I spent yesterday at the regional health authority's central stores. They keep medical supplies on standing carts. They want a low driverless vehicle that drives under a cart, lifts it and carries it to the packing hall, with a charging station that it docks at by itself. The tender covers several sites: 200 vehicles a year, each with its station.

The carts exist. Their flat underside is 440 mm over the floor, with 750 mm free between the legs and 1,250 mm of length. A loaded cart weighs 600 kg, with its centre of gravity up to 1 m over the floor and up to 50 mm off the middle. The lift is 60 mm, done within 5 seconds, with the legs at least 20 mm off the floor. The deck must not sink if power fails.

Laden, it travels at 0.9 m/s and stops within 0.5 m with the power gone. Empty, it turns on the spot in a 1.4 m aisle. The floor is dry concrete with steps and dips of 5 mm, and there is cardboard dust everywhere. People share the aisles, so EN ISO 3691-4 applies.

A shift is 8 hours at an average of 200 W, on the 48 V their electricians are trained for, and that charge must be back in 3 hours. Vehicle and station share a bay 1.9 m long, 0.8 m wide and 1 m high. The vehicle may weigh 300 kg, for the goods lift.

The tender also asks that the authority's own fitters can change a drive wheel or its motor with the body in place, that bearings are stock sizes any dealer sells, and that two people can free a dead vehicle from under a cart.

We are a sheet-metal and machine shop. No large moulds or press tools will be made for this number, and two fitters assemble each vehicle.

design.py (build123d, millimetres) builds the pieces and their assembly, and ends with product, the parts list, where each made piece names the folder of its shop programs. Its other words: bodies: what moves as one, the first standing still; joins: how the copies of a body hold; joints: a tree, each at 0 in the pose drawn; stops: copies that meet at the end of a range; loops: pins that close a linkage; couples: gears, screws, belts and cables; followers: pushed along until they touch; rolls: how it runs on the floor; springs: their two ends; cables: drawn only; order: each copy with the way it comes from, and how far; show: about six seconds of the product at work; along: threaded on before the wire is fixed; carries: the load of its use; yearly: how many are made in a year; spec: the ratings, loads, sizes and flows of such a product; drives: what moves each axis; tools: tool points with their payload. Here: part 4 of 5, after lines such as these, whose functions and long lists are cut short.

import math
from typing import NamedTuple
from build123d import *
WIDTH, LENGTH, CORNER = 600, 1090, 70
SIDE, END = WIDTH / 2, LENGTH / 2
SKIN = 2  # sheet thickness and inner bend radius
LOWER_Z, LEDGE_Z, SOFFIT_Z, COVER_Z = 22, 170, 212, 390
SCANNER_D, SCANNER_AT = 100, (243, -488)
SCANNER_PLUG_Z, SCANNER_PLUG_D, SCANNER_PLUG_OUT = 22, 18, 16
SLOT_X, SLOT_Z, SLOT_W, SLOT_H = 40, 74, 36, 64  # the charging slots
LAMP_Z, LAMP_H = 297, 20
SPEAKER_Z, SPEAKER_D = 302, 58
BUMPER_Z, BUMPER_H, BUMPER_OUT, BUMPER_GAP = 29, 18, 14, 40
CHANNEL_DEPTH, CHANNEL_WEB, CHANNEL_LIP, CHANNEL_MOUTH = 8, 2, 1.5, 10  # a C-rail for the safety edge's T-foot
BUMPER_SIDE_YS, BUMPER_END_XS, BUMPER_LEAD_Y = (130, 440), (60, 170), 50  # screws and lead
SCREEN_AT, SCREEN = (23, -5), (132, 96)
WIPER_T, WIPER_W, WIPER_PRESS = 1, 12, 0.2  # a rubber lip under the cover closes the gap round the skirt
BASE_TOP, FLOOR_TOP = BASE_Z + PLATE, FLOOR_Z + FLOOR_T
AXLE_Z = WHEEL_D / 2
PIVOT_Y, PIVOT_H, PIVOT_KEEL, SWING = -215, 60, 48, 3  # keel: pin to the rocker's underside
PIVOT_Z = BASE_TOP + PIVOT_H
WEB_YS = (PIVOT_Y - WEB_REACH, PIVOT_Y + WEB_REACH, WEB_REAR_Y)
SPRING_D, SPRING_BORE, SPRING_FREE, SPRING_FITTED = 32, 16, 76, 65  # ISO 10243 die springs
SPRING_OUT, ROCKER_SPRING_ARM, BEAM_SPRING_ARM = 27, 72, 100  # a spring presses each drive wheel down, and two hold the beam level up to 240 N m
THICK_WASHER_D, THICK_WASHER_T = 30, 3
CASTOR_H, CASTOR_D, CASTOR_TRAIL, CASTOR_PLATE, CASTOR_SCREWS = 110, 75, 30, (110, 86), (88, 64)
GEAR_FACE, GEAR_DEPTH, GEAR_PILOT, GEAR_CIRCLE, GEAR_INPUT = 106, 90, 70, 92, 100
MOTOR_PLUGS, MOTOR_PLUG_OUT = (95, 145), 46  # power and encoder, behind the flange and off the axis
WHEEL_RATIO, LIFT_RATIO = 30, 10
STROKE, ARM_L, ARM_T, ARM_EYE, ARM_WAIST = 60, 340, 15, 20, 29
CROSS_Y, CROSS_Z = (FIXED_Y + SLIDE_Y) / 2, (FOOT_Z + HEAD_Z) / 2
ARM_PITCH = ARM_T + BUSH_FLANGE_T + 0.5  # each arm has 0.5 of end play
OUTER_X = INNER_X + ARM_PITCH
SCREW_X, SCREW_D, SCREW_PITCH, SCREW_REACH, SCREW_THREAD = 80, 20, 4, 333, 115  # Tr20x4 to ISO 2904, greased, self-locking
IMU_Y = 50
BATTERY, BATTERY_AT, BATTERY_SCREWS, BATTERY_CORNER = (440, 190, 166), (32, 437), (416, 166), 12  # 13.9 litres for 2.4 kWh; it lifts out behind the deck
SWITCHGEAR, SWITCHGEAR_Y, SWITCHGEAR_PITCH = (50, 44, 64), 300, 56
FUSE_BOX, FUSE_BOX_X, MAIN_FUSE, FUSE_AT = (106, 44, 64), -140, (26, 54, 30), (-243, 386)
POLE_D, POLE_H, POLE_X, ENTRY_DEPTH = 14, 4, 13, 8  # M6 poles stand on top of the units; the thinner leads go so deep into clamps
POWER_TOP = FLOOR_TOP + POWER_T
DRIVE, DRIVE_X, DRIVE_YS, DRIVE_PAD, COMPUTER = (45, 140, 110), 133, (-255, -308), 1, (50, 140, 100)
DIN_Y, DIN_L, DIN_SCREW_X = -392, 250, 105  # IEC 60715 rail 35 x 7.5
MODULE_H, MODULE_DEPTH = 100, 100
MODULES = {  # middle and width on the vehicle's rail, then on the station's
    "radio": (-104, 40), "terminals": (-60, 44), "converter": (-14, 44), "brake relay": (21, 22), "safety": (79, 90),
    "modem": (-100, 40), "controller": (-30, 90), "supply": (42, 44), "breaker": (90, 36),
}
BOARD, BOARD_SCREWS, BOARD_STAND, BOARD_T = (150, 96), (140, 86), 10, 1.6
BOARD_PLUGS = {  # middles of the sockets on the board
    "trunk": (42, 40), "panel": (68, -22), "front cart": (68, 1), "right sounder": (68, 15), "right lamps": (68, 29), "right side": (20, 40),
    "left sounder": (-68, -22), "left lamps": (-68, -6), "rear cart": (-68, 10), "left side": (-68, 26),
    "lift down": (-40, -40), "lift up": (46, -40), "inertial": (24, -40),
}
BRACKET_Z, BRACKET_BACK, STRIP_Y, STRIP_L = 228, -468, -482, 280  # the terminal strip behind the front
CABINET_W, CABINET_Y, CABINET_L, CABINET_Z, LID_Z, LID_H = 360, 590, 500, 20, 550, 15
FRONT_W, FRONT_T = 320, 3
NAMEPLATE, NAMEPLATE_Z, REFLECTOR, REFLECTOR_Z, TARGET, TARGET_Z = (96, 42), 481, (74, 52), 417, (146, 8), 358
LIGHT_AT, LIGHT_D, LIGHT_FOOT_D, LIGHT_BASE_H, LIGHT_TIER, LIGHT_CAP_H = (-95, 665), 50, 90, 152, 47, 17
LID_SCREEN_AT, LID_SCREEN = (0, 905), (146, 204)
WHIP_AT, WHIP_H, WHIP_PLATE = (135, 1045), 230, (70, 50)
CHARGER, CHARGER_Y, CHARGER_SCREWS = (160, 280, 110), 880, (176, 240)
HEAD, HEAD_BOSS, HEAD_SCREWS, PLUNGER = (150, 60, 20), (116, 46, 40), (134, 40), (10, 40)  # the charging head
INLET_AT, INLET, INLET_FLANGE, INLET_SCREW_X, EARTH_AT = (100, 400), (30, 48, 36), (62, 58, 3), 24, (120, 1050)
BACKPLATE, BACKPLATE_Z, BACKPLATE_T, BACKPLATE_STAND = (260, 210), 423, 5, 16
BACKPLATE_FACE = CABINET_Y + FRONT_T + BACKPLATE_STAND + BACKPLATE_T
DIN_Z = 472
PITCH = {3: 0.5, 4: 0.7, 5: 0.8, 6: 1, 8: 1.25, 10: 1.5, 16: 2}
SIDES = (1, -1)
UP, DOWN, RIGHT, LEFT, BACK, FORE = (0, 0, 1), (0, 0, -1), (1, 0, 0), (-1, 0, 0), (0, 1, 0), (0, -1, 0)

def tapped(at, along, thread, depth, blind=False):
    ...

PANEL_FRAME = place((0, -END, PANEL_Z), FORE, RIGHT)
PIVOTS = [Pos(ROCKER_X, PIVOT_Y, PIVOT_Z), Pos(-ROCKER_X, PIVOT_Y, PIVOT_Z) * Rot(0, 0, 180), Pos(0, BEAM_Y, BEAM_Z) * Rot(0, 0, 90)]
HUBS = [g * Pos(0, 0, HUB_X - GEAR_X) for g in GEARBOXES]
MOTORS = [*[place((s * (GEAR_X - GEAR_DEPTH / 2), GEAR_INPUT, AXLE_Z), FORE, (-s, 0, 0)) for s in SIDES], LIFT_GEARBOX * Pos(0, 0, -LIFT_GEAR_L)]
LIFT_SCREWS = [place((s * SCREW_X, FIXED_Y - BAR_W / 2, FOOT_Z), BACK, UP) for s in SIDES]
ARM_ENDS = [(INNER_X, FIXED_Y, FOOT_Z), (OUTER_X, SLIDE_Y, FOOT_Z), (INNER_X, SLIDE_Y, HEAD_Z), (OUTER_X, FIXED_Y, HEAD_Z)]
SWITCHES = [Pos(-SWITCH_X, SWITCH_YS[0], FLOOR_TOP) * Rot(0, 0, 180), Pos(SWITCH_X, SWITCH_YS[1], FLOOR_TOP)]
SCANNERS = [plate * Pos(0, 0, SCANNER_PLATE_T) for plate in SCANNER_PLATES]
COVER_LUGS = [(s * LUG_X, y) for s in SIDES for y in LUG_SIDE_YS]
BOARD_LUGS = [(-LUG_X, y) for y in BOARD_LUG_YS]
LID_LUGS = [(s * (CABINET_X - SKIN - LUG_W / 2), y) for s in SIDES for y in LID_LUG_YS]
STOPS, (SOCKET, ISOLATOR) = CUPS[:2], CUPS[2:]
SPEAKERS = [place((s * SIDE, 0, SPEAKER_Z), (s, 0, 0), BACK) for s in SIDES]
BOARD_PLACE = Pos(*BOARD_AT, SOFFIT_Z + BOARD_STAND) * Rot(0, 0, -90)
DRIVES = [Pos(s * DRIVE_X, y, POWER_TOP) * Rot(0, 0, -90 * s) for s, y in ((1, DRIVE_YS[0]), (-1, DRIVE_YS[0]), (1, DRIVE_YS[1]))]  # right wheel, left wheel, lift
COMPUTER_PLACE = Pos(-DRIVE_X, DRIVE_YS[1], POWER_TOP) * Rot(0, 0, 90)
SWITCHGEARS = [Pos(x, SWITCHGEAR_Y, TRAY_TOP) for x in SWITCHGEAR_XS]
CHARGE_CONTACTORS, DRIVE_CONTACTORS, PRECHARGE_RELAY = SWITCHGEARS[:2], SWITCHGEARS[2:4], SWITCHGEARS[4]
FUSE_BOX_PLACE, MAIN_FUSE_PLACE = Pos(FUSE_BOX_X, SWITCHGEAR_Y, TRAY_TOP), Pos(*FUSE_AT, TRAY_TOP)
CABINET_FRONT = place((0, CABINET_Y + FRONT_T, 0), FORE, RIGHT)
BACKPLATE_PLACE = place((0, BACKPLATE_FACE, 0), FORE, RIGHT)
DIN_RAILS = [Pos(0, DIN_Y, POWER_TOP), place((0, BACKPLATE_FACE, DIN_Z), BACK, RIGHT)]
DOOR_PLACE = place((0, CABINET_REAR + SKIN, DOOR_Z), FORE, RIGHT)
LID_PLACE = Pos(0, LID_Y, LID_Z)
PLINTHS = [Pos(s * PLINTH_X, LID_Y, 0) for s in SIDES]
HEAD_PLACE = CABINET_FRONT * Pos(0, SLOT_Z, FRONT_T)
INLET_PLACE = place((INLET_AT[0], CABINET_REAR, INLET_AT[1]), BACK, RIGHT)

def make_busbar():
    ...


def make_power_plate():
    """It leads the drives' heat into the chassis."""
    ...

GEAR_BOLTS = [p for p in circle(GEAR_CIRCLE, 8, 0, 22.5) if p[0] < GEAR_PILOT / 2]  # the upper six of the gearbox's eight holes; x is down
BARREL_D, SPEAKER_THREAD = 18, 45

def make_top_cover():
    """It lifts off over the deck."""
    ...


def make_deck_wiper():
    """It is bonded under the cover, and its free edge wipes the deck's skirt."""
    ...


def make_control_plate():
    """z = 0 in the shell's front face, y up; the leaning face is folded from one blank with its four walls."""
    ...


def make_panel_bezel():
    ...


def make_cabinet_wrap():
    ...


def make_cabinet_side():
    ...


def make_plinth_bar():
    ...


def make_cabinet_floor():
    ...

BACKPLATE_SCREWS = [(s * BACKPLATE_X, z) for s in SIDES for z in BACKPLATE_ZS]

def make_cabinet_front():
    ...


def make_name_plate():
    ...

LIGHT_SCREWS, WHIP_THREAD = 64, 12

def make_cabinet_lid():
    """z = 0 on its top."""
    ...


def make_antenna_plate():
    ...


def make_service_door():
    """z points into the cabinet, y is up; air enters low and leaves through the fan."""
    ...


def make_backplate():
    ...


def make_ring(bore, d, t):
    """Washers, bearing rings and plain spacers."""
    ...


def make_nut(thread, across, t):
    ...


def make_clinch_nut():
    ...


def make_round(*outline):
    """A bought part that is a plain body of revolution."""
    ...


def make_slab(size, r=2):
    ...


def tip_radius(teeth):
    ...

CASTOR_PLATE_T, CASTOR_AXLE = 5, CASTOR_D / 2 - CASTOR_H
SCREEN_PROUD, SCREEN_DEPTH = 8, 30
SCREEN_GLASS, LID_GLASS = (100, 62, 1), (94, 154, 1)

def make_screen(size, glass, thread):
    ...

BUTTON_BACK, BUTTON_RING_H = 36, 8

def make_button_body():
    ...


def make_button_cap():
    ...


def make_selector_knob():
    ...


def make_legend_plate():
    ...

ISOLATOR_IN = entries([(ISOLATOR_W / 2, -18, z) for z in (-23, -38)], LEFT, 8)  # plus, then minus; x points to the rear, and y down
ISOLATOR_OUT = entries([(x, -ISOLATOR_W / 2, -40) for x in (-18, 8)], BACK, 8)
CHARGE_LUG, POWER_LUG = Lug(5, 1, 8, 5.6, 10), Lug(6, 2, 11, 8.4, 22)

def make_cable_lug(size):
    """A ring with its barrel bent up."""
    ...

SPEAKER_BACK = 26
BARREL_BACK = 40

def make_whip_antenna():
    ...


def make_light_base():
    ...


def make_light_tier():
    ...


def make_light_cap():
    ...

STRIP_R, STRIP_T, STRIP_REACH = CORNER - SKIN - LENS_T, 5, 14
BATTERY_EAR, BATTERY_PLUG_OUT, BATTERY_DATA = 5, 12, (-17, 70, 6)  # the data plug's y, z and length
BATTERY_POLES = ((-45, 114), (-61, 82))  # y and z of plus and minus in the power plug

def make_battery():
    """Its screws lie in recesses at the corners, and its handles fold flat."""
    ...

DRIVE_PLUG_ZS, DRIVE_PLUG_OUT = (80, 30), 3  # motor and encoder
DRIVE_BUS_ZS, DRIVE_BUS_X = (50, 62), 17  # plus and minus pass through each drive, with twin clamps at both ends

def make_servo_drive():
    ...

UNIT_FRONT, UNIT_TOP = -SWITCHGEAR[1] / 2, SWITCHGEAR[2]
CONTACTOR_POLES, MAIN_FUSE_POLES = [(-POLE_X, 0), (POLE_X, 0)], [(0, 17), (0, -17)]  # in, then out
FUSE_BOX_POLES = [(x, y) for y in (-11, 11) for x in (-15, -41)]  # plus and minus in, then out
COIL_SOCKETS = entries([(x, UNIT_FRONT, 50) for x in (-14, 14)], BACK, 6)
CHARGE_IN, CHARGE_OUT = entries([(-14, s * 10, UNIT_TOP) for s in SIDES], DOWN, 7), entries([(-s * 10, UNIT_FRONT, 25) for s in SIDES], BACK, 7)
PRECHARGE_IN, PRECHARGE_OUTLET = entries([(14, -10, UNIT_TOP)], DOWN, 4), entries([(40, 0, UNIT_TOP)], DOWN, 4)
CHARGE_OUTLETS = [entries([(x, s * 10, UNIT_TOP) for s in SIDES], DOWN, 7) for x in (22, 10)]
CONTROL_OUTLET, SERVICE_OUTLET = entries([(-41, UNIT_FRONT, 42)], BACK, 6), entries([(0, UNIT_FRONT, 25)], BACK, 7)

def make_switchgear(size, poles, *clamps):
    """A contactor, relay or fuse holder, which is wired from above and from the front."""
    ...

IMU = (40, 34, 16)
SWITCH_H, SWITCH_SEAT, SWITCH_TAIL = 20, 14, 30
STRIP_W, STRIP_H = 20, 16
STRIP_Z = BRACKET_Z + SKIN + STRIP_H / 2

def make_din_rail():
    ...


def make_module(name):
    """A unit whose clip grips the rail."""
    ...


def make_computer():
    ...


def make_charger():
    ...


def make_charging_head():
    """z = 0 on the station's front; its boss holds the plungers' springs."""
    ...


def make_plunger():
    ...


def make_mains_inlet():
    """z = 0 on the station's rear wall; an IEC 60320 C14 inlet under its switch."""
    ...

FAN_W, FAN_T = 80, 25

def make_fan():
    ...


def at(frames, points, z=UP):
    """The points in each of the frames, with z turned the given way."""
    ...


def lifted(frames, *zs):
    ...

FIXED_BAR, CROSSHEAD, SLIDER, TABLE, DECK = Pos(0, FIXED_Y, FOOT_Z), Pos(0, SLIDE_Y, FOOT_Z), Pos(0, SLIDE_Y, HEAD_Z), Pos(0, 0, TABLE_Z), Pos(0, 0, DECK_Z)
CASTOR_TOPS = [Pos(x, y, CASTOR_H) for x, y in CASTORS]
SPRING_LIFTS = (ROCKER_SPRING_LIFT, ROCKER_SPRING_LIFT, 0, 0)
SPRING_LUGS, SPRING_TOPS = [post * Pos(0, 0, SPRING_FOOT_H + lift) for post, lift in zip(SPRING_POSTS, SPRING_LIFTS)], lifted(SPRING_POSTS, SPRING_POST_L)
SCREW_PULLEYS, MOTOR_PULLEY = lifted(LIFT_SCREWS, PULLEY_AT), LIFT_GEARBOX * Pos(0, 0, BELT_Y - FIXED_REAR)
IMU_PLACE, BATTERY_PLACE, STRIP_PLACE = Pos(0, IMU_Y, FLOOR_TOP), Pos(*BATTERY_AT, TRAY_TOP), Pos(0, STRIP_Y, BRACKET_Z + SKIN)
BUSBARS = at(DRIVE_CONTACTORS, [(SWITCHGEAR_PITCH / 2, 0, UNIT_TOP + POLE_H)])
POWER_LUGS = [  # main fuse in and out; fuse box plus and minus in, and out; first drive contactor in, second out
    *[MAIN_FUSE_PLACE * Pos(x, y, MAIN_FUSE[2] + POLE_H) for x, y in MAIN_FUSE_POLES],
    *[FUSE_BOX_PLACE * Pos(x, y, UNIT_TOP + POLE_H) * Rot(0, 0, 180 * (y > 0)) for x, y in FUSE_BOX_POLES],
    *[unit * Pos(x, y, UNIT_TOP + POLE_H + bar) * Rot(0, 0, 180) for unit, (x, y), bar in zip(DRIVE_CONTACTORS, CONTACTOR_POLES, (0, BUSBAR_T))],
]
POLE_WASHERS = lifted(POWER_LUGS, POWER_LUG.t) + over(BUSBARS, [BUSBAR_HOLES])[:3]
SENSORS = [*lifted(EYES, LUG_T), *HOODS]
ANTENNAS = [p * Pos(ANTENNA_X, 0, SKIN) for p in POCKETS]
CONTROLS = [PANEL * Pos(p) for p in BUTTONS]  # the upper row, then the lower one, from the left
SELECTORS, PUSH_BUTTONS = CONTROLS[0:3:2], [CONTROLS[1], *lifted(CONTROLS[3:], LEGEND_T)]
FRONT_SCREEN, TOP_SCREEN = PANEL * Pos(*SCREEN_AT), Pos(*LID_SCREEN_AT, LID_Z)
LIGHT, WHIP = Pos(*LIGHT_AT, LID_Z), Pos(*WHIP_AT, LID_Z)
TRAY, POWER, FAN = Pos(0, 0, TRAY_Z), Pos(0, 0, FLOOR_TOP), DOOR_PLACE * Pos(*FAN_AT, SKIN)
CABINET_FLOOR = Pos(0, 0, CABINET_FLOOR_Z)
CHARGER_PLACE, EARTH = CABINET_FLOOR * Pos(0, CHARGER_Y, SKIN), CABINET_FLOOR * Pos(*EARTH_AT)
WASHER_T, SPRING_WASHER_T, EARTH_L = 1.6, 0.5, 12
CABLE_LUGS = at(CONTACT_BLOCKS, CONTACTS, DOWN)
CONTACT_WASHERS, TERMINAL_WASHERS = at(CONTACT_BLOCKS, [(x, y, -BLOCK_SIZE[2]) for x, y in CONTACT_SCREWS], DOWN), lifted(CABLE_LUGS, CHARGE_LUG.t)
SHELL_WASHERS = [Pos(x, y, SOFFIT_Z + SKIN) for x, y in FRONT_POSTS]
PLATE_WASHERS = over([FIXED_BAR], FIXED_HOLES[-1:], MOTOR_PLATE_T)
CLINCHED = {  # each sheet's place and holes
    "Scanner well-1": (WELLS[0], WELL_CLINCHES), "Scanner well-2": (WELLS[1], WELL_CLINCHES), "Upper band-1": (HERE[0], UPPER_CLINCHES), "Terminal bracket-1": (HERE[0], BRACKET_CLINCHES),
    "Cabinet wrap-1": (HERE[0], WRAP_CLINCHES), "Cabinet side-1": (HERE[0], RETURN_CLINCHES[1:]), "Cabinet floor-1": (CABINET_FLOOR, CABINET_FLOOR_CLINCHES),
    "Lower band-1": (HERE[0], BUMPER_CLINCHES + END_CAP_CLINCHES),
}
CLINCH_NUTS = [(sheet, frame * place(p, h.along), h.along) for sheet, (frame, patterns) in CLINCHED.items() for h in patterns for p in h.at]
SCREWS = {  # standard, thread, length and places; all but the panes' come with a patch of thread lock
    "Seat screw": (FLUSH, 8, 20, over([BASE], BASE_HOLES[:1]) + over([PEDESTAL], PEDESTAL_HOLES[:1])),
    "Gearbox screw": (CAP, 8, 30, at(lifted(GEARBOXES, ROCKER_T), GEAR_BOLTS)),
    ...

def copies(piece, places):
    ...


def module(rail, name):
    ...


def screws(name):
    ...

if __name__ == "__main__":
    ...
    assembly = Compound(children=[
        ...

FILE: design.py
        BATTERY_PLACE * make_battery(),  # Battery-1
        FUSE_BOX_PLACE * make_switchgear(FUSE_BOX, FUSE_BOX_POLES, *CHARGE_OUTLETS, PRECHARGE_OUTLET, CONTROL_OUTLET, SERVICE_OUTLET),  # Branch fuses-1
        PRECHARGE_RELAY * make_switchgear(SWITCHGEAR, CONTACTOR_POLES[:1], PRECHARGE_IN, COIL_SOCKETS),  # Precharge relay-1
        *copies(make_switchgear(SWITCHGEAR, [], CHARGE_IN, CHARGE_OUT, COIL_SOCKETS), CHARGE_CONTACTORS),  # Charge contactor
        *copies(make_switchgear(SWITCHGEAR, CONTACTOR_POLES, COIL_SOCKETS), DRIVE_CONTACTORS),  # Drive contactor
        MAIN_FUSE_PLACE * make_switchgear(MAIN_FUSE, MAIN_FUSE_POLES),  # Main fuse-1

        *copies(make_busbar(), BUSBARS),  # Busbar
        *copies(make_cable_lug(POWER_LUG), POWER_LUGS),  # Power lug
        POWER * make_power_plate(),  # Power plate-1
        *copies(make_slab((*DRIVE[:2], DRIVE_PAD)), DRIVES),  # Thermal pad
        *copies(make_servo_drive(), DRIVES),  # Servo drive
        COMPUTER_PLACE * make_computer(),  # Computer-1
        *copies(make_din_rail(), DIN_RAILS),  # DIN rail
        module(0, "radio") * make_module("radio"),  # Radio-1
        module(0, "terminals") * make_module("terminals"),  # Fuse terminals-1
        module(0, "converter") * make_module("converter"),  # Converter-1
        module(0, "brake relay") * make_module("brake relay"),  # Brake relay-1
        module(0, "safety") * make_module("safety"),  # Safety controller-1
        PANEL_FRAME * make_control_plate(),  # Control plate-1
        PANEL_FRAME * make_panel_bezel(),  # Panel bezel-1
        FRONT_SCREEN * make_screen(SCREEN, SCREEN_GLASS, 3),  # Front screen-1
        FRONT_SCREEN * Pos(0, 0, SCREEN_PROUD - 2) * make_slab(SCREEN_GLASS),  # Front screen glass-1
        *copies(make_legend_plate(), CONTROLS[3:]),  # Legend plate
        *copies(make_button_body(), SELECTORS),  # Selector body
        *copies(make_selector_knob(), SELECTORS),  # Selector knob
        *copies(make_button_body(), PUSH_BUTTONS),  # Button body
        PUSH_BUTTONS[0] * make_button_cap(),  # Blue button-1
        *copies(make_button_cap(), PUSH_BUTTONS[1::2]),  # White button
        PUSH_BUTTONS[2] * make_button_cap(),  # Black button-1
        Pos(0, 0, COVER_Z) * make_top_cover(),  # Top cover-1
        Pos(0, 0, COVER_Z - WIPER_T) * make_deck_wiper(),  # Deck wiper-1
        Location() * make_cabinet_wrap(),  # Cabinet wrap-1
        Location() * make_cabinet_side(),  # Cabinet side-1
        CABINET_FLOOR * make_cabinet_floor(),  # Cabinet floor-1
        *copies(make_plinth_bar(), PLINTHS),  # Plinth bar
        CABINET_FRONT * make_cabinet_front(),  # Cabinet front-1
        CABINET_FRONT * Pos(0, NAMEPLATE_Z, FRONT_T) * make_name_plate(),  # Name plate-1
        CABINET_FRONT * Pos(0, REFLECTOR_Z, FRONT_T) * make_slab((*REFLECTOR, 2)),  # Reflector-1
        CABINET_FRONT * Pos(0, TARGET_Z, FRONT_T) * make_slab((*TARGET, 2)),  # Reflector strip-1
        *copies(make_ring(4.3, 8, BACKPLATE_STAND), at([CABINET_FRONT], [(x, z, 0) for x, z in BACKPLATE_SCREWS], DOWN)),  # Backplate spacer
        BACKPLATE_PLACE * make_backplate(),  # Backplate-1
        module(1, "modem") * make_module("modem"),  # Station modem-1
        module(1, "controller") * make_module("controller"),  # Station controller-1
        module(1, "supply") * make_module("supply"),  # Station supply-1
        module(1, "breaker") * make_module("breaker"),  # Circuit breaker-1
        CHARGER_PLACE * make_charger(),  # Charger-1
        HEAD_PLACE * make_charging_head(),  # Charging head-1
        *copies(make_plunger(), at([HEAD_PLACE], [(s * SLOT_X, 0, HEAD[2]) for s in SIDES])),  # Charging plunger
        INLET_PLACE * make_mains_inlet(),  # Mains inlet-1
        EARTH * make_round((0, 0), (4, 0), (4, EARTH_L), (0, EARTH_L)),  # Earth stud-1
        EARTH * Pos(0, 0, SKIN) * make_nut(4, 7, 3.2),  # Earth nut-1
        DOOR_PLACE * make_service_door(),  # Service door-1
        FAN * make_fan(),  # Fan-1
        LID_PLACE * make_cabinet_lid(),  # Cabinet lid-1
        TOP_SCREEN * make_screen(LID_SCREEN, LID_GLASS, 4),  # Lid screen-1
        TOP_SCREEN * Pos(0, 0, SCREEN_PROUD - 2) * make_slab(LID_GLASS),  # Lid screen glass-1
        LIGHT * make_light_base(),  # Stack light base-1
        LIGHT * Pos(0, 0, LIGHT_BASE_H) * make_light_tier(),  # Green light-1
        LIGHT * Pos(0, 0, LIGHT_BASE_H + LIGHT_TIER) * make_light_tier(),  # Amber light-1
        LIGHT * Pos(0, 0, LIGHT_BASE_H + 2 * LIGHT_TIER) * make_light_tier(),  # Red light-1
        LIGHT * Pos(0, 0, LIGHT_BASE_H + 3 * LIGHT_TIER) * make_light_cap(),  # Stack light cap-1
        WHIP * make_antenna_plate(),  # Antenna plate-1
        WHIP * Pos(0, 0, SKIN) * make_whip_antenna(),  # Whip antenna-1
        WHIP * Pos(0, 0, -SKIN - 6) * make_nut(WHIP_THREAD, 18, 6),  # Whip nut-1
        *copies(make_clinch_nut(), lifted([mouth for _, mouth, _ in CLINCH_NUTS], SKIN)),  # Clinch nut
        *copies(make_ring(5.3, 10, SPRING_WASHER_T), CONTACT_WASHERS + TERMINAL_WASHERS),  # Spring washer
        *copies(make_ring(6.4, 12, SPRING_WASHER_T), POLE_WASHERS),  # Pole washer
        *copies(make_ring(6.4, 12, WASHER_T), SHELL_WASHERS),  # Shell washer
        *copies(make_ring(8.4, 16, WASHER_T), PLATE_WASHERS),  # Washer
        *screws("Seat screw"),  # Seat screw
        *screws("Gearbox screw"),  # Gearbox screw
        *screws("Spring post screw"),  # Spring post screw
        *screws("Preload screw"),  # Preload screw
        *screws("Hatch screw"),  # Hatch screw
        *screws("Motor screw"),  # Motor screw
        *screws("Wheel screw"),  # Wheel screw
        *screws("Castor screw"),  # Castor screw
        *screws("Guide screw"),  # Guide screw
        *screws("Fixed bar screw"),  # Fixed bar screw
        *screws("Crosshead screw"),  # Crosshead screw
        *screws("Slider screw"),  # Slider screw
        *screws("Lift nut screw"),  # Lift nut screw
        *screws("Lift gearbox screw"),  # Lift gearbox screw
        *screws("Motor plate screw"),  # Motor plate screw
        *screws("Pulley set screw"),  # Pulley set screw
        *screws("Switch screw"),  # Switch screw
        *screws("Inertial sensor screw"),  # Inertial sensor screw
        *screws("Centre screw"),  # Centre screw
        *screws("Pin set screw"),  # Pin set screw
        *screws("Table lug screw"),  # Table lug screw
        *screws("Deck screw"),  # Deck screw
        *screws("Deck plug"),  # Deck plug
        *screws("Post screw"),  # Post screw
        *screws("Shell screw"),  # Shell screw
        *screws("Tray screw"),  # Tray screw
        *screws("Tray foot screw"),  # Tray foot screw
        *screws("Scanner screw"),  # Scanner screw
        *screws("Scanner plate screw"),  # Scanner plate screw
        *screws("Contact block screw"),  # Contact block screw
        *screws("Contact screw"),  # Contact screw
        *screws("Terminal screw"),  # Terminal screw
        *screws("Bumper screw"),  # Bumper screw
        *screws("End cap screw"),  # End cap screw
        *screws("Bracket screw"),  # Bracket screw
        *screws("Strip screw"),  # Strip screw
        *screws("Board screw"),  # Board screw
        *screws("Board cover screw"),  # Board cover screw
        *screws("Battery screw"),  # Battery screw
        *screws("Front screen screw"),  # Front screen screw
        *screws("Bezel screw"),  # Bezel screw
        *screws("Cover screw"),  # Cover screw
        *screws("Pane screw"),  # Pane screw
        *screws("Plinth screw"),  # Plinth screw
        *screws("Charger screw"),  # Charger screw
        *screws("Charging head screw"),  # Charging head screw
        *screws("Inlet screw"),  # Inlet screw
        *screws("Cabinet front screw"),  # Cabinet front screw
        *screws("Backplate screw"),  # Backplate screw
        *screws("Rail screw"),  # Rail screw
        *screws("Computer screw"),  # Computer screw
        *screws("Power plate screw"),  # Power plate screw
        *screws("Drive screw"),  # Drive screw
        *screws("Switchgear screw"),  # Switchgear screw
        *screws("Pole screw"),  # Pole screw
        *screws("Fan screw"),  # Fan screw
        *screws("Door screw"),  # Door screw
        *screws("Lid screen screw"),  # Lid screen screw
        *screws("Light screw"),  # Light screw
        *screws("Lid screw"),  # Lid screw
    ])


# ---------------------------------------------------------------- cables

CABLE_BEND = 3.3  # radius over diameter
SPINE_Z, LOOM_Z, UPPER_LOOM_Z = BASE_TOP + 5, SOFFIT_Z + SKIN + 4.5, SOFFIT_Z + SKIN + 12  # lanes on the base plate, and two layers on the soffit
MODULE_TOP, MODULE_FRONT = POWER_TOP + MODULE_DEPTH, DIN_Y - MODULE_H / 2
DRIVE_TOP, COMPUTER_TOP, DRIVE_IN, DRIVE_OUT = POWER_TOP + DRIVE[2], POWER_TOP + COMPUTER[2], DRIVE_X - DRIVE[1] / 2, DRIVE_X + DRIVE[1] / 2
SWITCHGEAR_FRONT = SWITCHGEAR_Y + UNIT_FRONT
CROSSING_Y = DRIVE_YS[0] + DRIVE[0] / 2 + 3  # signals cross the vehicle along the back of the wheel drives
LAMP_END_X, LAMP_END_Y = SIDE - CORNER + STRIP_R - STRIP_T / 2, END - CORNER - STRIP_REACH
RED, ORANGE_LEAD, GREY, YELLOW, BLUE, BLACK_LEAD, GREEN = (f"{colour} rubber" for colour in ("red", "orange", "grey", "yellow", "blue", "black", "green"))
POLES = (RED, BLACK_LEAD)


def spot(frame, x=0, y=0, z=0):
    return tuple((frame * Pos(x, y, z)).position)


def cable(d, *corners, finish=BLACK_LEAD, on="frame", plug_on=None):
    """A cable with its corners rounded. Its first bend rides on the body that carries its plug."""
    points = [Vector(c) for c in corners]
    ways = [(b - a).normalized() for a, b in zip(points, points[1:])]
    through = [(points[0], ways[0])]
    for p, a, b in zip(points[1:], ways, ways[1:]):
        lead = CABLE_BEND * d * math.tan(math.radians(a.get_angle(b)) / 2)
        through += [(p - a * lead, a), (p + b * lead, b)] if lead > 1 else [(p, (a + b).normalized())]
    through.append((points[-1], ways[-1]))
    return {"d": d, "finish": finish, "through": [[plug_on if plug_on and k < 3 else on, [round(v, 2) for v in p], [round(v, 4) for v in way]] for k, (p, way) in enumerate(through)]}


def onto(x, y, z, top=MODULE_TOP):
    """From a height down into a socket on top of a unit."""
    return [(x, y, z), (x, y, top)]


def hoop(d, a, b, z, finish, tops=(MODULE_TOP, MODULE_TOP)):
    return cable(d, *onto(*a, z, tops[0])[::-1], *onto(*b, z, tops[1]), finish=finish)


def arched(d, a, b, z, finish):
    """From one terminal up to a height, across, and down into another."""
    return hoop(d, a[:2], b[:2], z, finish, (a[2], b[2]))


def clamps(unit, mouths):
    """Where leads end in these entries of a unit."""
    return [spot(unit, *(Vector(p) + Vector(mouths.along) * mouths.depth)) for p in mouths.at]


def barrels(lugs, size):
    return [spot(lug, 0, -size.out, size.length) for lug in lugs]


def to_safety(x, z, y=MODULE_FRONT - 20):
    """From the lower bay, up in front of the power plate."""
    return [(x, y, z), (x, y, POWER_TOP + 20), (x, MODULE_FRONT, POWER_TOP + 20)]


def to_plug(s, x, y, z, height, end=DRIVE_IN - DRIVE_PLUG_OUT):
    """From the spine, up through the window to a unit's inner end."""
    return [(s * x, y, z), (s * x, y, POWER_TOP + height), (s * end, y, POWER_TOP + height)]


def plug_at(name):
    return spot(BOARD_PLACE, *BOARD_PLUGS[name], BOARD_T)


def to_board(name, z, y=None):
    """Along the vehicle, from y, and down into a socket of the board."""
    x, end, top = plug_at(name)
    return [*([] if y is None else [(x, y, z)]), *onto(x, end, z, top)]


def motor_cables():
    """A wheel motor's leads hang free from their plugs to a tie on the rocker's axis, so the rocker's swing doesn't change their length."""
    for plug, (d, x, z, finish) in enumerate(((9, 24, 60, ORANGE_LEAD), (6, 38, 75, GREY))):
        for k, (s, side) in enumerate(zip(SIDES, ("right", "left"))):
            start = spot(MOTORS[k], MOTOR_PLUG_OUT, 0, -MOTOR_PLUGS[plug])
            dip = [(s * x, GEAR_INPUT + MOTOR_PLUGS[0], AXLE_Z - 16)] * plug  # the encoder's lead passes under the motor's
            rise, socket = to_plug(s, x, WEB_YS[0] - 13, PIVOT_Z, DRIVE_PLUG_ZS[plug])[:2], to_plug(s, x, DRIVE_YS[0] - 5, PIVOT_Z, DRIVE_PLUG_ZS[plug])[2]
            yield cable(d, start, (s * x, *start[1:]), *dip, (s * x, PIVOT_Y, PIVOT_Z), *rise, socket, finish=finish, plug_on=f"{side} rocker")
        start = spot(MOTORS[2], MOTOR_PLUG_OUT, 0, -MOTOR_PLUGS[plug])
        yield cable(d, start, (0, start[1], z), (0, -140, z), (x, -230, z), *to_plug(1, x, DRIVE_YS[1], z, DRIVE_PLUG_ZS[plug]), finish=finish)


def spine_cables():
    """Seen from outside, plus is the left contact at both ends, so either end meets the station the right way round."""
    drop = SWITCHGEAR_FRONT - 25
    front, rear = (barrels(CABLE_LUGS[k:k + 2], CHARGE_LUG)[::-1] for k in (0, 2))
    for lug, (x, y, z), lane, finish in zip(front, clamps(CHARGE_CONTACTORS[0], CHARGE_OUT), (-41, -31), POLES):
        yield cable(7, lug, (lug[0], -440, lug[2]), (lane, -330, SPINE_Z), (lane, drop, SPINE_Z), (lane, drop, 110), (x, drop, z), (x, y, z), finish=finish)
    for lug, (x, y, z), lane, finish in zip(rear, clamps(CHARGE_CONTACTORS[1], CHARGE_OUT), ((40, SPINE_Z + 10), (50, SPINE_Z)), POLES):
        yield cable(7, lug, (lug[0], 495, lug[2]), (lane[0], 440, lane[1]), (lane[0], 340, lane[1]), (x, 295, lane[1]), (x, drop, lane[1]), (x, drop, z), (x, y, z), finish=finish)
    (safe, data), (rear_safe, rear_data) = ([spot(scanner, -SCANNER_D / 2 - SCANNER_PLUG_OUT, 0, SCANNER_PLUG_Z + 4 * s) for s in SIDES] for scanner in SCANNERS)
    yield cable(6, safe, (155, *safe[1:]), *to_safety(108, safe[2]), finish=YELLOW)
    yield cable(6, data, (140, *data[1:]), (40, -480, 120), (40, -420, 120), (-38, -370, 120), *to_plug(-1, 38, DRIVE_YS[1] - 12, 120, 30, DRIVE_IN), finish=BLUE)
    yield cable(6, rear_safe, (-130, *rear_safe[1:]), (-130, rear_safe[1], 46), (-52, rear_safe[1], 46), (-52, 100, 46), (50, -20, 46), (50, -340, 46), *to_safety(50, 46), finish=YELLOW)
    yield cable(6, rear_data, (-150, *rear_data[1:]), (-150, rear_data[1], SPINE_Z), (-51, rear_data[1], SPINE_Z), (-51, -220, SPINE_Z), (-38, -262, 52), *to_plug(-1, 38, DRIVE_YS[1] + 12, 52, 30, DRIVE_IN), finish=BLUE)
    for s, socket in zip(SIDES, (92, 76)):
        y, lane = -s * BUMPER_LEAD_Y, s * (SIDE - 28)
        yield cable(4, (s * (SIDE + CHANNEL_WEB + 3), y, BUMPER_Z), (lane, y, BUMPER_Z), (lane, y - 40, 56), (lane, -474, 56), (socket + 48 * s, -474, 56), *to_safety(socket, 56, MODULE_FRONT - 14), finish=YELLOW)


def battery_cables():
    """Plus runs through main fuse, isolator, fuse box and both drive contactors to the drives; minus through isolator and fuse box only."""
    fuse_in, fuse_out, *box, contactor_in, contactor_out = barrels(POWER_LUGS, POWER_LUG)
    plus, minus = (spot(BATTERY_PLACE, -BATTERY[0] / 2 - BATTERY_PLUG_OUT, *pole) for pole in BATTERY_POLES)
    yield cable(8, plus, (*fuse_in[:2], plus[2]), fuse_in, finish=RED)
    for start, (x, y, z), finish in zip((fuse_out, minus), clamps(ISOLATOR, ISOLATOR_IN), POLES):
        yield cable(8, start, (x, start[1], 304), (x, y + 30, z), (x, y, z), finish=finish)
    for start, end, finish in zip(clamps(ISOLATOR, ISOLATOR_OUT), box, POLES):
        yield arched(8, start, end, 350, finish)
    yield arched(8, box[2], contactor_in, 352, RED)
    outer, inner = DRIVE_OUT - ENTRY_DEPTH, DRIVE_IN + ENTRY_DEPTH
    feed, onward, lift = DRIVE_YS[0] + DRIVE_BUS_X, DRIVE_YS[0] - DRIVE_BUS_X, DRIVE_YS[1] - DRIVE_BUS_X
    for start, (x, y, top), lane, height, finish in zip((contactor_out, box[3]), ((215, 268, 348), (230, 296, 364)), (257, 266), DRIVE_BUS_ZS, POLES):
        z = POWER_TOP + height
        yield cable(8, start, (*start[:2], top), (x, y, top), (x, y, 240), (lane, 180, LOOM_Z), (lane, -130, LOOM_Z), (lane, -190, z), (lane, feed, z), (outer, feed, z), finish=finish)
        yield cable(8, (outer, onward, z), (DRIVE_OUT + 45, onward, z), (DRIVE_OUT + 45, lift, z), (outer, lift, z), finish=finish)
        yield cable(8, (inner, feed, z), (-inner, feed, z), finish=finish)


def branch_cables():
    """Each leaves a fuse of its own in the fuse box, except the lead from the service socket to the brake relay."""
    for outlet, contactor, z in zip(CHARGE_OUTLETS, CHARGE_CONTACTORS, (322, 334)):
        for start, end, finish in zip(clamps(FUSE_BOX_PLACE, outlet), clamps(contactor, CHARGE_IN), POLES):
            yield arched(7, start, end, z, finish)
    yield arched(4, *clamps(FUSE_BOX_PLACE, PRECHARGE_OUTLET), *clamps(PRECHARGE_RELAY, PRECHARGE_IN), 314, RED)
    (control,), (service,) = clamps(FUSE_BOX_PLACE, CONTROL_OUTLET), clamps(FUSE_BOX_PLACE, SERVICE_OUTLET)
    yield cable(6, control, (control[0], 236, control[2]), (-279, 236, control[2]), (-279, 236, LOOM_Z), (-279, -310, LOOM_Z), (-279, -381, 308), *onto(MODULES["converter"][0], -381, 308), finish=RED)
    charge, brakes = (spot(SOCKET, 0, -4 * s, -BUTTON_BACK) for s in (-1, 1))
    yield cable(7, charge, (-195, *charge[1:]), (-195, 250, service[2]), (service[0], 250, service[2]), service, finish=RED)
    yield cable(4, brakes, (-212, *brakes[1:]), (-212, 60, brakes[2]), (-279, 30, UPPER_LOOM_Z), (-279, -290, UPPER_LOOM_Z), (-279, -374, 314), *onto(MODULES["brake relay"][0], -374, 314), finish=RED)


def control_cables():
    """The links on top of the units in the front bay, and the contactors' coils."""
    radio, terminals, converter, relay, safety = (MODULES[name][0] for name in ("radio", "terminals", "converter", "brake relay", "safety"))
    for a, b, y, finish in ((converter, terminals + 12, -430, RED), (terminals - 8, radio, -430, RED), (terminals, safety - 30, -416, RED), (terminals, relay, -409, RED), (safety - 30, radio, -402, BLUE),
                            (relay, safety - 25, -430, YELLOW)):
        yield hoop(4, (a, y), (b, y), 302, finish)
    for x, finish in ((terminals - 12, RED), (radio, BLUE)):
        yield hoop(4, (x, -355), (x, -322), 302, finish, (MODULE_TOP, COMPUTER_TOP))
    yield hoop(5, (-150, DRIVE_YS[1]), (-150, DRIVE_YS[0]), 316, BLUE, (COMPUTER_TOP, DRIVE_TOP))
    yield hoop(5, (-120, DRIVE_YS[0] + 12), (120, DRIVE_YS[0] + 12), 316, BLUE, (DRIVE_TOP, DRIVE_TOP))
    yield hoop(5, (150, DRIVE_YS[0]), (150, DRIVE_YS[1]), 316, BLUE, (DRIVE_TOP, DRIVE_TOP))
    for x, drive in ((115, (115, DRIVE_YS[0])), (45, (-100, DRIVE_YS[0] - 10)), (100, (100, DRIVE_YS[1]))):
        yield hoop(5, (x, -355), drive, 318, YELLOW, (MODULE_TOP, DRIVE_TOP))
    for s, y in zip(SIDES, (-355, -365)):
        yield hoop(4, (relay, y), (s * 75, DRIVE_YS[0] - 15), 311, RED, (MODULE_TOP, DRIVE_TOP))
    _, *coils, last = (end for unit in SWITCHGEARS for end in clamps(unit, COIL_SOCKETS))
    y, z = SWITCHGEAR_FRONT - 26, last[2]
    for a, b in zip(coils[::2], coils[1::2]):
        yield cable(4, a, (a[0], y, z), (b[0], y, z), b, finish=YELLOW)
    yield cable(6, last, (last[0], y, z), (273, 215, z), (273, 140, LOOM_Z), (273, -385, LOOM_Z), (safety + MODULES["safety"][1] / 2, -385, LOOM_Z), finish=YELLOW)


def panel_cables():
    """The controls and the battery's enable and data lead meet at the terminal strip; from there leads go on to brake relay, safety controller and board."""
    rear, end = STRIP_Y + STRIP_W / 2, 12 - STRIP_L / 2
    for k, control in enumerate([SELECTORS[0], PUSH_BUTTONS[0], SELECTORS[1], *PUSH_BUTTONS[1:]]):
        start, bend = (spot(control, z=-BUTTON_BACK - run) for run in (0, 14))
        yield cable(3, start, bend, *([(*bend[:2], STRIP_Z), (bend[0], rear, STRIP_Z)] if k < 3 else [(*bend[:2], STRIP_Z + STRIP_H / 2)]), finish=GREY)
    for name in ("brake relay", "safety"):
        yield cable(4, (MODULES[name][0], rear, STRIP_Z), (MODULES[name][0], MODULE_FRONT, STRIP_Z), finish=YELLOW)
    start, z = spot(BATTERY_PLACE, -BATTERY[0] / 2 - BATTERY_DATA[2], *BATTERY_DATA[:2]), STRIP_Z + 3
    yield cable(4, start, (-286, *start[1:]), (-286, start[1], LOOM_Z), (-286, -400, LOOM_Z), (-230, STRIP_Y - 6, z), (end, STRIP_Y - 6, z), finish=GREY)
    yield cable(8, (end, STRIP_Y + 4, z), (-185, STRIP_Y + 4, z), *to_board("panel", 268, -400), finish=GREY)
    start, bend = (spot(FRONT_SCREEN, z=-SCREEN_DEPTH - run) for run in (0, 20))
    yield cable(6, start, bend, (bend[0], -423, 314), *onto(MODULES["radio"][0], -423, 314), finish=BLUE)
    start, bend = (spot(FRONT_SCREEN, -40, -25, -SCREEN_DEPTH - run) for run in (0, 18))
    x = MODULES["terminals"][0] + 14
    yield cable(4, start, bend, (x, MODULE_FRONT - 16, bend[2]), (x, MODULE_FRONT, bend[2]), finish=RED)  # the screen's 24 V


def shell_cables():
    """Stop buttons and antennas, along the soffit; and the lead that joins the two lamps of each side."""
    radio, safety = MODULES["radio"], MODULES["safety"]
    right, left = (spot(cup, z=-BUTTON_BACK) for cup in STOPS)
    yield cable(5, right, (210, *right[1:]), (210, right[1], 232), (280, 305, LOOM_Z), (280, -400, LOOM_Z), (safety[0] + safety[1] / 2, -400, LOOM_Z), finish=YELLOW)
    yield cable(5, left, (-205, *left[1:]), (-205, 285, 292), (-286, 255, 292), (-286, 235, UPPER_LOOM_Z), (-286, -310, UPPER_LOOM_Z), (-286, -388, 308), *onto(safety[0] - 30, -388, 308), finish=YELLOW)
    ends = ([(287, -395, 302), *onto(radio[0], -395, 302)], [(-293, -370, 250), (radio[0] - radio[1] / 2, -370, 250)])
    for s, antenna, lane, end in zip(SIDES, ANTENNAS, (287, -293), ends):
        start = spot(antenna, z=-10)
        yield cable(3, start, (s * 256, *start[1:]), (s * 256, start[1], 304), (s * 256, 280, 304), (lane, 274, 304), (lane, 260, UPPER_LOOM_Z), (lane, -300, UPPER_LOOM_Z), *end)
        x, y = s * LAMP_END_X, LAMP_END_Y
        yield cable(4, (x, -y, LAMP_Z), (x, 22 - y, LAMP_Z), (s * 293, -380, LOOM_Z), (s * 293, 380, LOOM_Z), (x, y - 22, LAMP_Z), (x, y, LAMP_Z))


def board_cables():
    front, rear, right, left = (spot(sensor, z=-BARREL_BACK) for sensor in SENSORS)
    lamp_x, lamp_y = LAMP_END_Y - END + SIDE, LAMP_END_X - SIDE + END
    sounders = [spot(speaker, z=-SPEAKER_BACK) for speaker in SPEAKERS]
    crossing = {  # from the right side
        "front cart": [front, (*front[:2], 262), (218, CROSSING_Y, 262)],
        "right sounder": [sounders[0], (240, *sounders[0][1:]), (265, -60, UPPER_LOOM_Z + 2), (265, -120, UPPER_LOOM_Z + 2), (240, CROSSING_Y, 268)],
        "right lamps": [(lamp_x, -lamp_y, LAMP_Z), (185, -lamp_y, LAMP_Z), (185, -420, 274), (226, -350, 274), (226, CROSSING_Y, 274)],
    }
    for name, way in crossing.items():
        yield cable(4, *way, *to_board(name, way[-1][2], CROSSING_Y), finish=GREY)
    x, y, z = right[0] + 6, right[1], right[2] - BARREL_D / 2  # an angled plug, beside the battery
    yield cable(4, (x, y, z), (x, y, 300), (280, 400, UPPER_LOOM_Z), (280, -140, UPPER_LOOM_Z), (280, CROSSING_Y, 280), (-194, CROSSING_Y, 280), (-194, -160, 280), *to_board("right side", 280), finish=GREY)
    behind = {  # from the rear left
        "left lamps": [(-lamp_x, lamp_y, LAMP_Z), (-200, lamp_y, LAMP_Z), (-200, 500, LAMP_Z), (-273, 460, LOOM_Z)],
        "rear cart": [rear, (*rear[:2], 250), (-267, 440, LOOM_Z)],
        "left side": [left, (-240, *left[1:]), (-240, left[1], 280), (-261, 420, LOOM_Z)],
    }
    for name, way in behind.items():
        yield cable(4, *way, (way[-1][0], 20, LOOM_Z), *to_board(name, 250, -20), finish=GREY)
    yield cable(4, sounders[1], *to_board("left sounder", SPEAKER_Z, 0), finish=GREY)
    down, up = (spot(switch, 0, SWITCH_TAIL, SWITCH_SEAT / 2) for switch in SWITCHES)
    imu, z = spot(IMU_PLACE, -IMU[0] / 2, 0, SWITCH_SEAT / 2), FLOOR_TOP + SWITCH_SEAT / 2
    floor = {  # over the lift floor, and round the front of the shelf
        "lift down": [down, (down[0], -226, z + 4), (-150, -226, z + 4), (-200, -218, z + 4), (-235, -218, 256)],
        "inertial": [imu, (-156, IMU_Y, z), (-156, -212, z), (-200, -212, z), (-235, -212, 250)],
        "lift up": [up, (up[0], -53, z + 6), (-163, -53, z + 6), (-163, -206, z + 6), (-200, -206, z + 6), (-235, -206, 244)],
    }
    for name, way in floor.items():
        yield cable(4, *way, *to_board(name, way[-1][2], way[-1][1]), finish=GREY)
    x, y, _ = plug_at("trunk")
    yield cable(8, *onto(x, DRIVE_YS[1], 315, COMPUTER_TOP)[::-1], (x, -260, 315), *to_board("trunk", 298, -215), finish=BLUE)


def station_cables():
    face, top = BACKPLATE_FACE + MODULE_DEPTH, spot(CHARGER_PLACE, z=CHARGER[2])[2]
    modem, controller, supply, breaker = (MODULES[name][0] for name in ("modem", "controller", "supply", "breaker"))

    def lead(d, *corners, finish=BLACK_LEAD):
        return cable(d, *corners, finish=finish, on="station")

    def to_face(x, z, y=780):
        return [(x, y, z), (x, face, z)]

    inlet, stud = spot(INLET_PLACE, z=-INLET[2]), spot(EARTH, z=EARTH_L)
    yield lead(7, inlet, (inlet[0], 950, inlet[2]), *to_face(breaker, 490))
    yield lead(3, (inlet[0], inlet[1], inlet[2] - 16), (inlet[0], 1035, inlet[2] - 16), (*stud[:2], 120), stud, finish=GREEN)
    yield lead(3, stud, (*stud[:2], 55), (stud[0], 660, 55), (stud[0], 660, DIN_Z), (stud[0], BACKPLATE_FACE + 1, DIN_Z), finish=GREEN)
    yield lead(7, (50, 780, top), (50, 780, 400), (breaker, 780, 450), (breaker, face, 450))
    yield lead(4, (controller, 780, top), *to_face(controller, 440), finish=BLUE)
    for a, b, z, finish in ((breaker, supply, 470, BLACK_LEAD), (supply, controller + 30, 455, RED), (controller - 30, modem, 455, GREY)):
        yield lead(4, *to_face(a, z, face + 16)[::-1], *to_face(b, z, face + 16), finish=finish)
    for s, finish in zip(SIDES, POLES):
        start = spot(HEAD_PLACE, s * SLOT_X, 0, -HEAD_BOSS[2])
        yield lead(7, start, (start[0], CHARGER_Y - CHARGER[1] / 2, start[2]), finish=finish)
    yield lead(6, spot(TOP_SCREEN, z=-SCREEN_DEPTH), (*LID_SCREEN_AT, 485), *to_face(controller, 485), finish=BLUE)
    yield lead(4, spot(LIGHT), (*LIGHT_AT, LID_Z - 14), *onto(controller, LIGHT_AT[1], LID_Z - 14, DIN_Z + MODULE_H / 2))
    yield lead(3, spot(WHIP, z=SKIN - 14), (*WHIP_AT, 508), *to_face(modem, 508))
    start = spot(FAN, -30, FAN_W / 2, FAN_T / 2)
    yield lead(3, start, (*start[:2], 470), *to_face(controller - 15, 470), finish=RED)


# ---------------------------------------------------------------- product

ORANGE, BLACK, FRAME_GREY = "#f5400f paint", "#1a1a1a paint", "dark grey paint"
S235, S355, DC01, C45, ALLOY = "mild steel S235", "structural steel S355", "steel DC01", "steel C45", "alloy steel 42CrMo4"
ALUMINIUM, ALUMINIUM_SHEET = "aluminium 6061-T6", "aluminium 5052-H32"
SERVO = "brushless servo motor 48 V 750 W, 2.39 N m at 3000 rpm, 80 mm flange, with safety encoder and 24 V brake of 2.4 N m"
WHEEL_GEAR = f"right-angle planetary gearbox {WHEEL_RATIO}:1, flange output with taper roller bearings and oil seal"
LIFT_GEAR = f"planetary gearbox {LIFT_RATIO}:1, 82 mm, with output bearings and oil seal"
CASTOR = "twin-wheel swivel castor 75 mm, 110 high, 300 kg, polyurethane, sealed ball races"
GUIDE = "profile rail guide size 15, HGR15 rail 140 long with HGW15 carriage"
THRUST = "angular contact ball bearing 7203, sealed, 17 x 40 x 12"
DIE_SPRING = f"compression die spring ISO 10243, {SPRING_D} x {SPRING_BORE}, free length {SPRING_FREE}"
SCANNER = "safety laser scanner 24 V 4 W, 270 degrees, 8 m, with switchable fields and range data by Ethernet"
STOP = "emergency stop button 22 mm, twist to release, two break contacts 24 V"
SELECTOR, PUSH = "selector switch 22 mm 24 V", "push button 22 mm 24 V"
FRONT_HMI, LID_HMI = "touchscreen 4.3 inch 24 V 3 W", "touchscreen 7 inch 24 V 5 W"
STACK = "LED stack light 50 mm 24 V 3 W, three tiers, on a foot"
ISOLATING = "two-pole battery isolator 48 V 100 A, M22 neck, with a key that comes out"
CHARGING = "two-pole charging head 48 V 30 A with sprung plungers, 20 mm of travel"


def made(name, material, finish=None, **more):
    return {name: {"folder": name.lower().replace(" ", "_"), "material": material, "finish": finish or material, **more}}

def bought(name, what, material=None, finish=None, grams=None, threads=None):
    entry = {"bought": what, "material": material, "finish": finish, "grams": grams, "threads": threads}
    return {name: {key: value for key, value in entry.items() if value}}


def thread(male, d, pitch, z0, z1):
    return [{"male": male, "d": d, "pitch": pitch, "from": [0, 0, z0], "to": [0, 0, z1]}]


def taps(patterns):
    return [{"male": False, "d": h.d, "pitch": PITCH[h.d], "from": list(p), "to": list(Vector(p) + Vector(h.along) * h.depth)} for h in patterns for p in h.at]


def pulley_tap(teeth, key_top):
    return taps([tapped([(tip_radius(teeth), 0, 0)], LEFT, 5, tip_radius(teeth) - key_top)])


def lot(name, size=1, k=0):
    """The k-th run of so many copies."""
    return [f"{name}-{k * size + n + 1}" for n in range(size)]


def one(k, *names):
    """The k-th copy of each piece."""
    return [f"{name}-{k + 1}" for name in names]


def every(name):
    return lot(name, len(SCREWS[name][3]))


def put(what, way=None, travel=120, *then):
    """A step: the way out from its place."""
    step = {"put": [what] if isinstance(what, str) else what}
    if then:
        return {**step, "path": [list(Vector(way).normalized() * travel), *map(list, then)]}
    return {**step, "from": list(Vector(way).normalized()), "travel": travel} if way else step


def group(name, *steps):
    return {"group": name, "steps": list(steps)}


def members(steps):
    """The copies that these steps put."""
    return [name for step in steps for name in (members(step["steps"]) if "steps" in step else step["put"]) if name[0] != "@"]


def joined(how, firsts, seconds):
    return [[a, b, how] for a in firsts for b in seconds]


def paired(how, firsts, seconds):
    return [[a, b, how] for a, b in zip(firsts, seconds)]


def joint(name, kind, on, frame, axis, **more):
    return {"name": name, "type": kind, "on": on, "moves": more.pop("moves", name), "at": list(spot(frame)), "axis": list(axis), **more}


def pivot_parts(k):
    return [*one(k, "Pivot pin", "Pivot nut"), *lot("Pivot spacer", 3, k), *lot("Pivot bearing inner", 2, k)]


def arm_parts(k):
    return [*one(k, "Spring lug", "Castor pad", "Castor plate"), *lot("Castor screw", 4, k)]


def pins(k):
    return [*lot("Arm pin", 2, k), *lot("Pin set screw", 2, k)]


SHELL_LUG_COPIES = lot("Cover lug", len(COVER_LUGS + BOARD_LUGS))
LID_LUG_COPIES = lot("Cover lug", len(SHELL_LUG_COPIES + LID_LUGS))[len(SHELL_LUG_COPIES):]
SIDE_NAMES, END_NAMES, OUTWARD = ("right", "left"), ("front", "rear"), (RIGHT, LEFT)
VEHICLE_MODULES = ("Radio", "Fuse terminals", "Converter", "Brake relay", "Safety controller")
STATION_MODULES = ("Station modem", "Station controller", "Station supply", "Circuit breaker")
CASTOR_NAMES = ("front right", "front left", "rear right", "rear left")
CASTOR_CARRIERS = ("right rocker", "left rocker", "beam", "beam")
ARM_NAMES = ("right inner arm", "left inner arm", "right outer arm", "left outer arm")
SPRING_NAMES = ("right rocker spring", "left rocker spring", "right beam spring", "left beam spring")
SPRING_COPIES = lot("Rocker spring", 2) + lot("Beam spring", 2)


def bodies():
    moving = {"frame": ["Base plate-1"], "beam": ["Rear beam-1", *pivot_parts(2), *arm_parts(2), *arm_parts(3)]}
    for k, side in enumerate(SIDE_NAMES):
        moving[f"{side} rocker"] = [*one(k, "Rocker", "Wheel gearbox", "Servo motor"), *pivot_parts(k), *arm_parts(k), *lot("Gearbox screw", len(GEAR_BOLTS), k), *lot("Motor screw", 4, k)]
        moving[f"{side} wheel"] = [*one(k, "Wheel flange", "Wheel core", "Wheel tread", "Dust cover"), *lot("Wheel screw", 6, k)]
        moving[f"{side} rotor"] = one(k, "Motor shaft", "Wheel pinion")
        moving[f"{side} screw"] = [*one(k, "Lift screw", "Pulley spacer", "Lock nut", "Key", "Screw pulley", "Pulley set screw"), *lot("Thrust bearing inner", 2, k)]
    for k, name in enumerate(CASTOR_NAMES):
        moving[f"{name} swivel"], moving[f"{name} castor"] = one(k, "Castor fork"), one(k, "Castor wheel")
    for k, name in enumerate(ARM_NAMES):
        moving[name] = [*one(k, "Scissor arm"), *lot("Bush", 2, k), *(one(k, "Centre pin", "Centre washer", "Centre screw") if k < 2 else one(k - 2, "Centre bush"))]
    for k, name in enumerate(SPRING_NAMES):
        moving[name] = one(k, "Thrust washer")
    return {
        **moving,
        "lift rotor": ["Motor shaft-3", "Lift pinion-1"],
        "lift pulley": ["Lift output-1", "Motor pulley-1", "Pulley set screw-3"],
        "crosshead": ["Crosshead-1", *lot("Guide carriage", 2), *lot("Lift nut", 2), *lot("Grease nipple", 2), *every("Lift nut screw"), *every("Crosshead screw"), *pins(1)],
        "slider": ["Slider-1", *lot("Guide carriage", 2, 1), *every("Slider screw"), *pins(2)],
        "deck": ["Lift table-1", "Deck-1", "Deck mat-1", *lot("Deck skirt", 2), *lot("Table lug", 2), *lot("Guide rail", 2, 1), *lot("Guide screw", 6, 1), *every("Table lug screw"), *every("Deck screw"),
                 *every("Deck plug"), *pins(3)],
        "station": members(station_steps()),
    }


SUSPENSION = {"range": [-SWING, SWING], "holds_by": "load"}  # the floor holds these joints, and moves them through bumps and dips

TRIP = 1000


def joints():
    yield joint("gap", "slide", "frame", HEAD_PLACE, BACK, moves="station", range=[0, TRIP], loose=True)  # nothing joins the two: the station stays on the floor as the vehicle leaves it
    yield joint("lift", "slide", "frame", DECK, UP, moves="deck", range=[0, STROKE])
    yield joint("crosshead", "slide", "frame", CROSSHEAD, BACK)
    yield joint("slider", "slide", "deck", SLIDER, BACK)
    yield joint("lift pulley", "hinge", "frame", MOTOR_PULLEY, BACK)
    yield joint("lift rotor", "hinge", "frame", MOTORS[2], BACK)
    yield joint("beam", "hinge", "frame", PIVOTS[2], BACK, **SUSPENSION)
    for k, (s, side) in enumerate(zip(SIDES, SIDE_NAMES)):
        yield joint(f"{side} rocker", "hinge", "frame", PIVOTS[k], RIGHT, **SUSPENSION)
        yield joint(f"{side} wheel", "hinge", f"{side} rocker", HUBS[k], RIGHT)
        yield joint(f"{side} rotor", "hinge", f"{side} rocker", MOTORS[k], (0, s, 0))
        yield joint(f"{side} screw", "hinge", "frame", LIFT_SCREWS[k], BACK)
        for name, on, (x, y, z) in zip(ARM_NAMES[k::2], ("frame", "crosshead"), ARM_ENDS):
            yield joint(name, "hinge", on, Pos(s * (x + ARM_PITCH / 2), y, z), RIGHT)
    for name, on, top in zip(CASTOR_NAMES, CASTOR_CARRIERS, CASTOR_TOPS):
        yield joint(f"{name} swivel", "hinge", on, top * Pos(0, 0, -17), UP)
        yield joint(f"{name} castor", "hinge", f"{name} swivel", top * Pos(0, CASTOR_TRAIL, CASTOR_AXLE), RIGHT)
    for name, lug, lift, arm in zip(SPRING_NAMES, SPRING_LUGS, SPRING_LIFTS, (ROCKER_SPRING_ARM, ROCKER_SPRING_ARM, BEAM_SPRING_ARM, BEAM_SPRING_ARM)):
        yield joint(name, "slide", "frame", lug, UP, range=[-lift, round((arm + THICK_WASHER_D / 2) * math.tan(math.radians(SWING)), 1)])


def loops():
    for s, inner, outer in zip(SIDES, ARM_NAMES, ARM_NAMES[2:]):
        yield {"between": [inner, outer], "at": [s * OUTER_X, CROSS_Y, CROSS_Z], "axis": list(RIGHT)}
        for arm, other, (x, y, z) in zip((inner, outer), ("slider", "deck"), ARM_ENDS[2:]):
            yield {"between": [arm, other], "at": [s * (x + ARM_PITCH / 2), y, z], "axis": list(RIGHT)}


def couples():
    for k, side in enumerate(SIDE_NAMES):
        yield {"follows": f"{side} rotor", "drive": f"{side} wheel", "ratio": WHEEL_RATIO, "between": one(k, "Wheel pinion", "Wheel flange"), "unit": True}
        yield {"follows": f"{side} screw", "drive": "crosshead", "ratio": -360 / SCREW_PITCH, "between": one(k, "Lift screw", "Lift nut")}
    yield {"follows": "lift pulley", "drive": "right screw", "between": ["Motor pulley-1", "Screw pulley-1"], "belt": "Belt-1"}
    yield {"follows": "lift rotor", "drive": "lift pulley", "ratio": LIFT_RATIO, "between": ["Lift pinion-1", "Lift output-1"], "unit": True}


def clinch_steps(sheet):
    for way in dict.fromkeys(h.along for h in CLINCHED[sheet][1]):
        nuts = [f"Clinch nut-{n}" for n, (on, _, along) in enumerate(CLINCH_NUTS, 1) if (on, along) == (sheet, way)]
        yield put(nuts, DOWN) if way == DOWN else put(nuts, way, 10, (0, 0, 600))


def pivot_steps(k, arm, out):
    back = tuple(-Vector(out))
    rings, spacers = [one(2 * k + n, "Pivot bearing outer", "Pivot bearing inner") for n in (0, 1)], lot("Pivot spacer", 3, k)
    return [put(one(k, "Bearing seat")), put(arm, UP), put(spacers[0], out), put(spacers[1], back), put(rings[0], out), put(rings[1], back),
            put(one(k, "Pivot pin"), out), put(spacers[2], back), put(one(k, "Pivot nut"), back)]


def chassis_steps():
    yield from (put("Base plate-1"), put(lot("Frame rail", 2), UP, 200), put(lot("Cross web", len(WEB_YS)), UP, 200), put("Beam pedestal-1", UP), put("Lift floor-1", UP), put(lot("Buffer", 6), UP, 200))
    yield put(lot("Frame grommet", 2), UP)
    for k, (side, out) in enumerate(zip(SIDE_NAMES, OUTWARD)):
        yield group(f"{side} arm", put(one(k, "Rocker")), put(one(k, "Castor pad"), DOWN), put(one(k, "Spring lug"), out))
        yield group(f"{side} gearmotor", put(one(k, "Wheel gearbox", "Wheel flange", "Wheel pinion")), put(one(k, "Servo motor", "Motor shaft"), BACK), put(lot("Motor screw", 4, k), BACK, 200))
        yield group(f"{side} tyre", put(one(k, "Wheel core")), {"put": one(k, "Wheel tread"), "in_place": "poured"})  # the rubber is pressed on in a mould
        yield group(f"{side} drive", *pivot_steps(k, f"@{side} arm", out), put(f"@{side} gearmotor", DOWN), put(lot("Gearbox screw", len(GEAR_BOLTS), k), out), put(f"@{side} tyre", out),
                    put(one(k, "Dust cover"), out), put(lot("Wheel screw", 6, k), out))
        yield put(f"@{side} drive", UP, 5, tuple(Vector(out) * 260))
    yield group("beam weldment", put("Rear beam-1"), put(lot("Castor pad", 2, 1), DOWN), put("Spring lug-3", BACK), put("Spring lug-4", FORE))
    yield group("rear axle", *pivot_steps(2, "@beam weldment", BACK))
    yield from (put("@rear axle", UP, 200), put(every("Seat screw"), DOWN))
    yield from (put(lot("Spring post", 4), UP, 200), put(every("Spring post screw"), DOWN))
    yield from (put(parts, UP, 200) for parts in (lot("Thrust washer", 4), SPRING_COPIES, lot("Preload washer", 4), every("Preload screw")))
    for k in range(4):
        yield put(one(k, "Castor plate", "Castor fork", "Castor wheel"), DOWN, 150)
    yield put(every("Castor screw"), DOWN, 150)
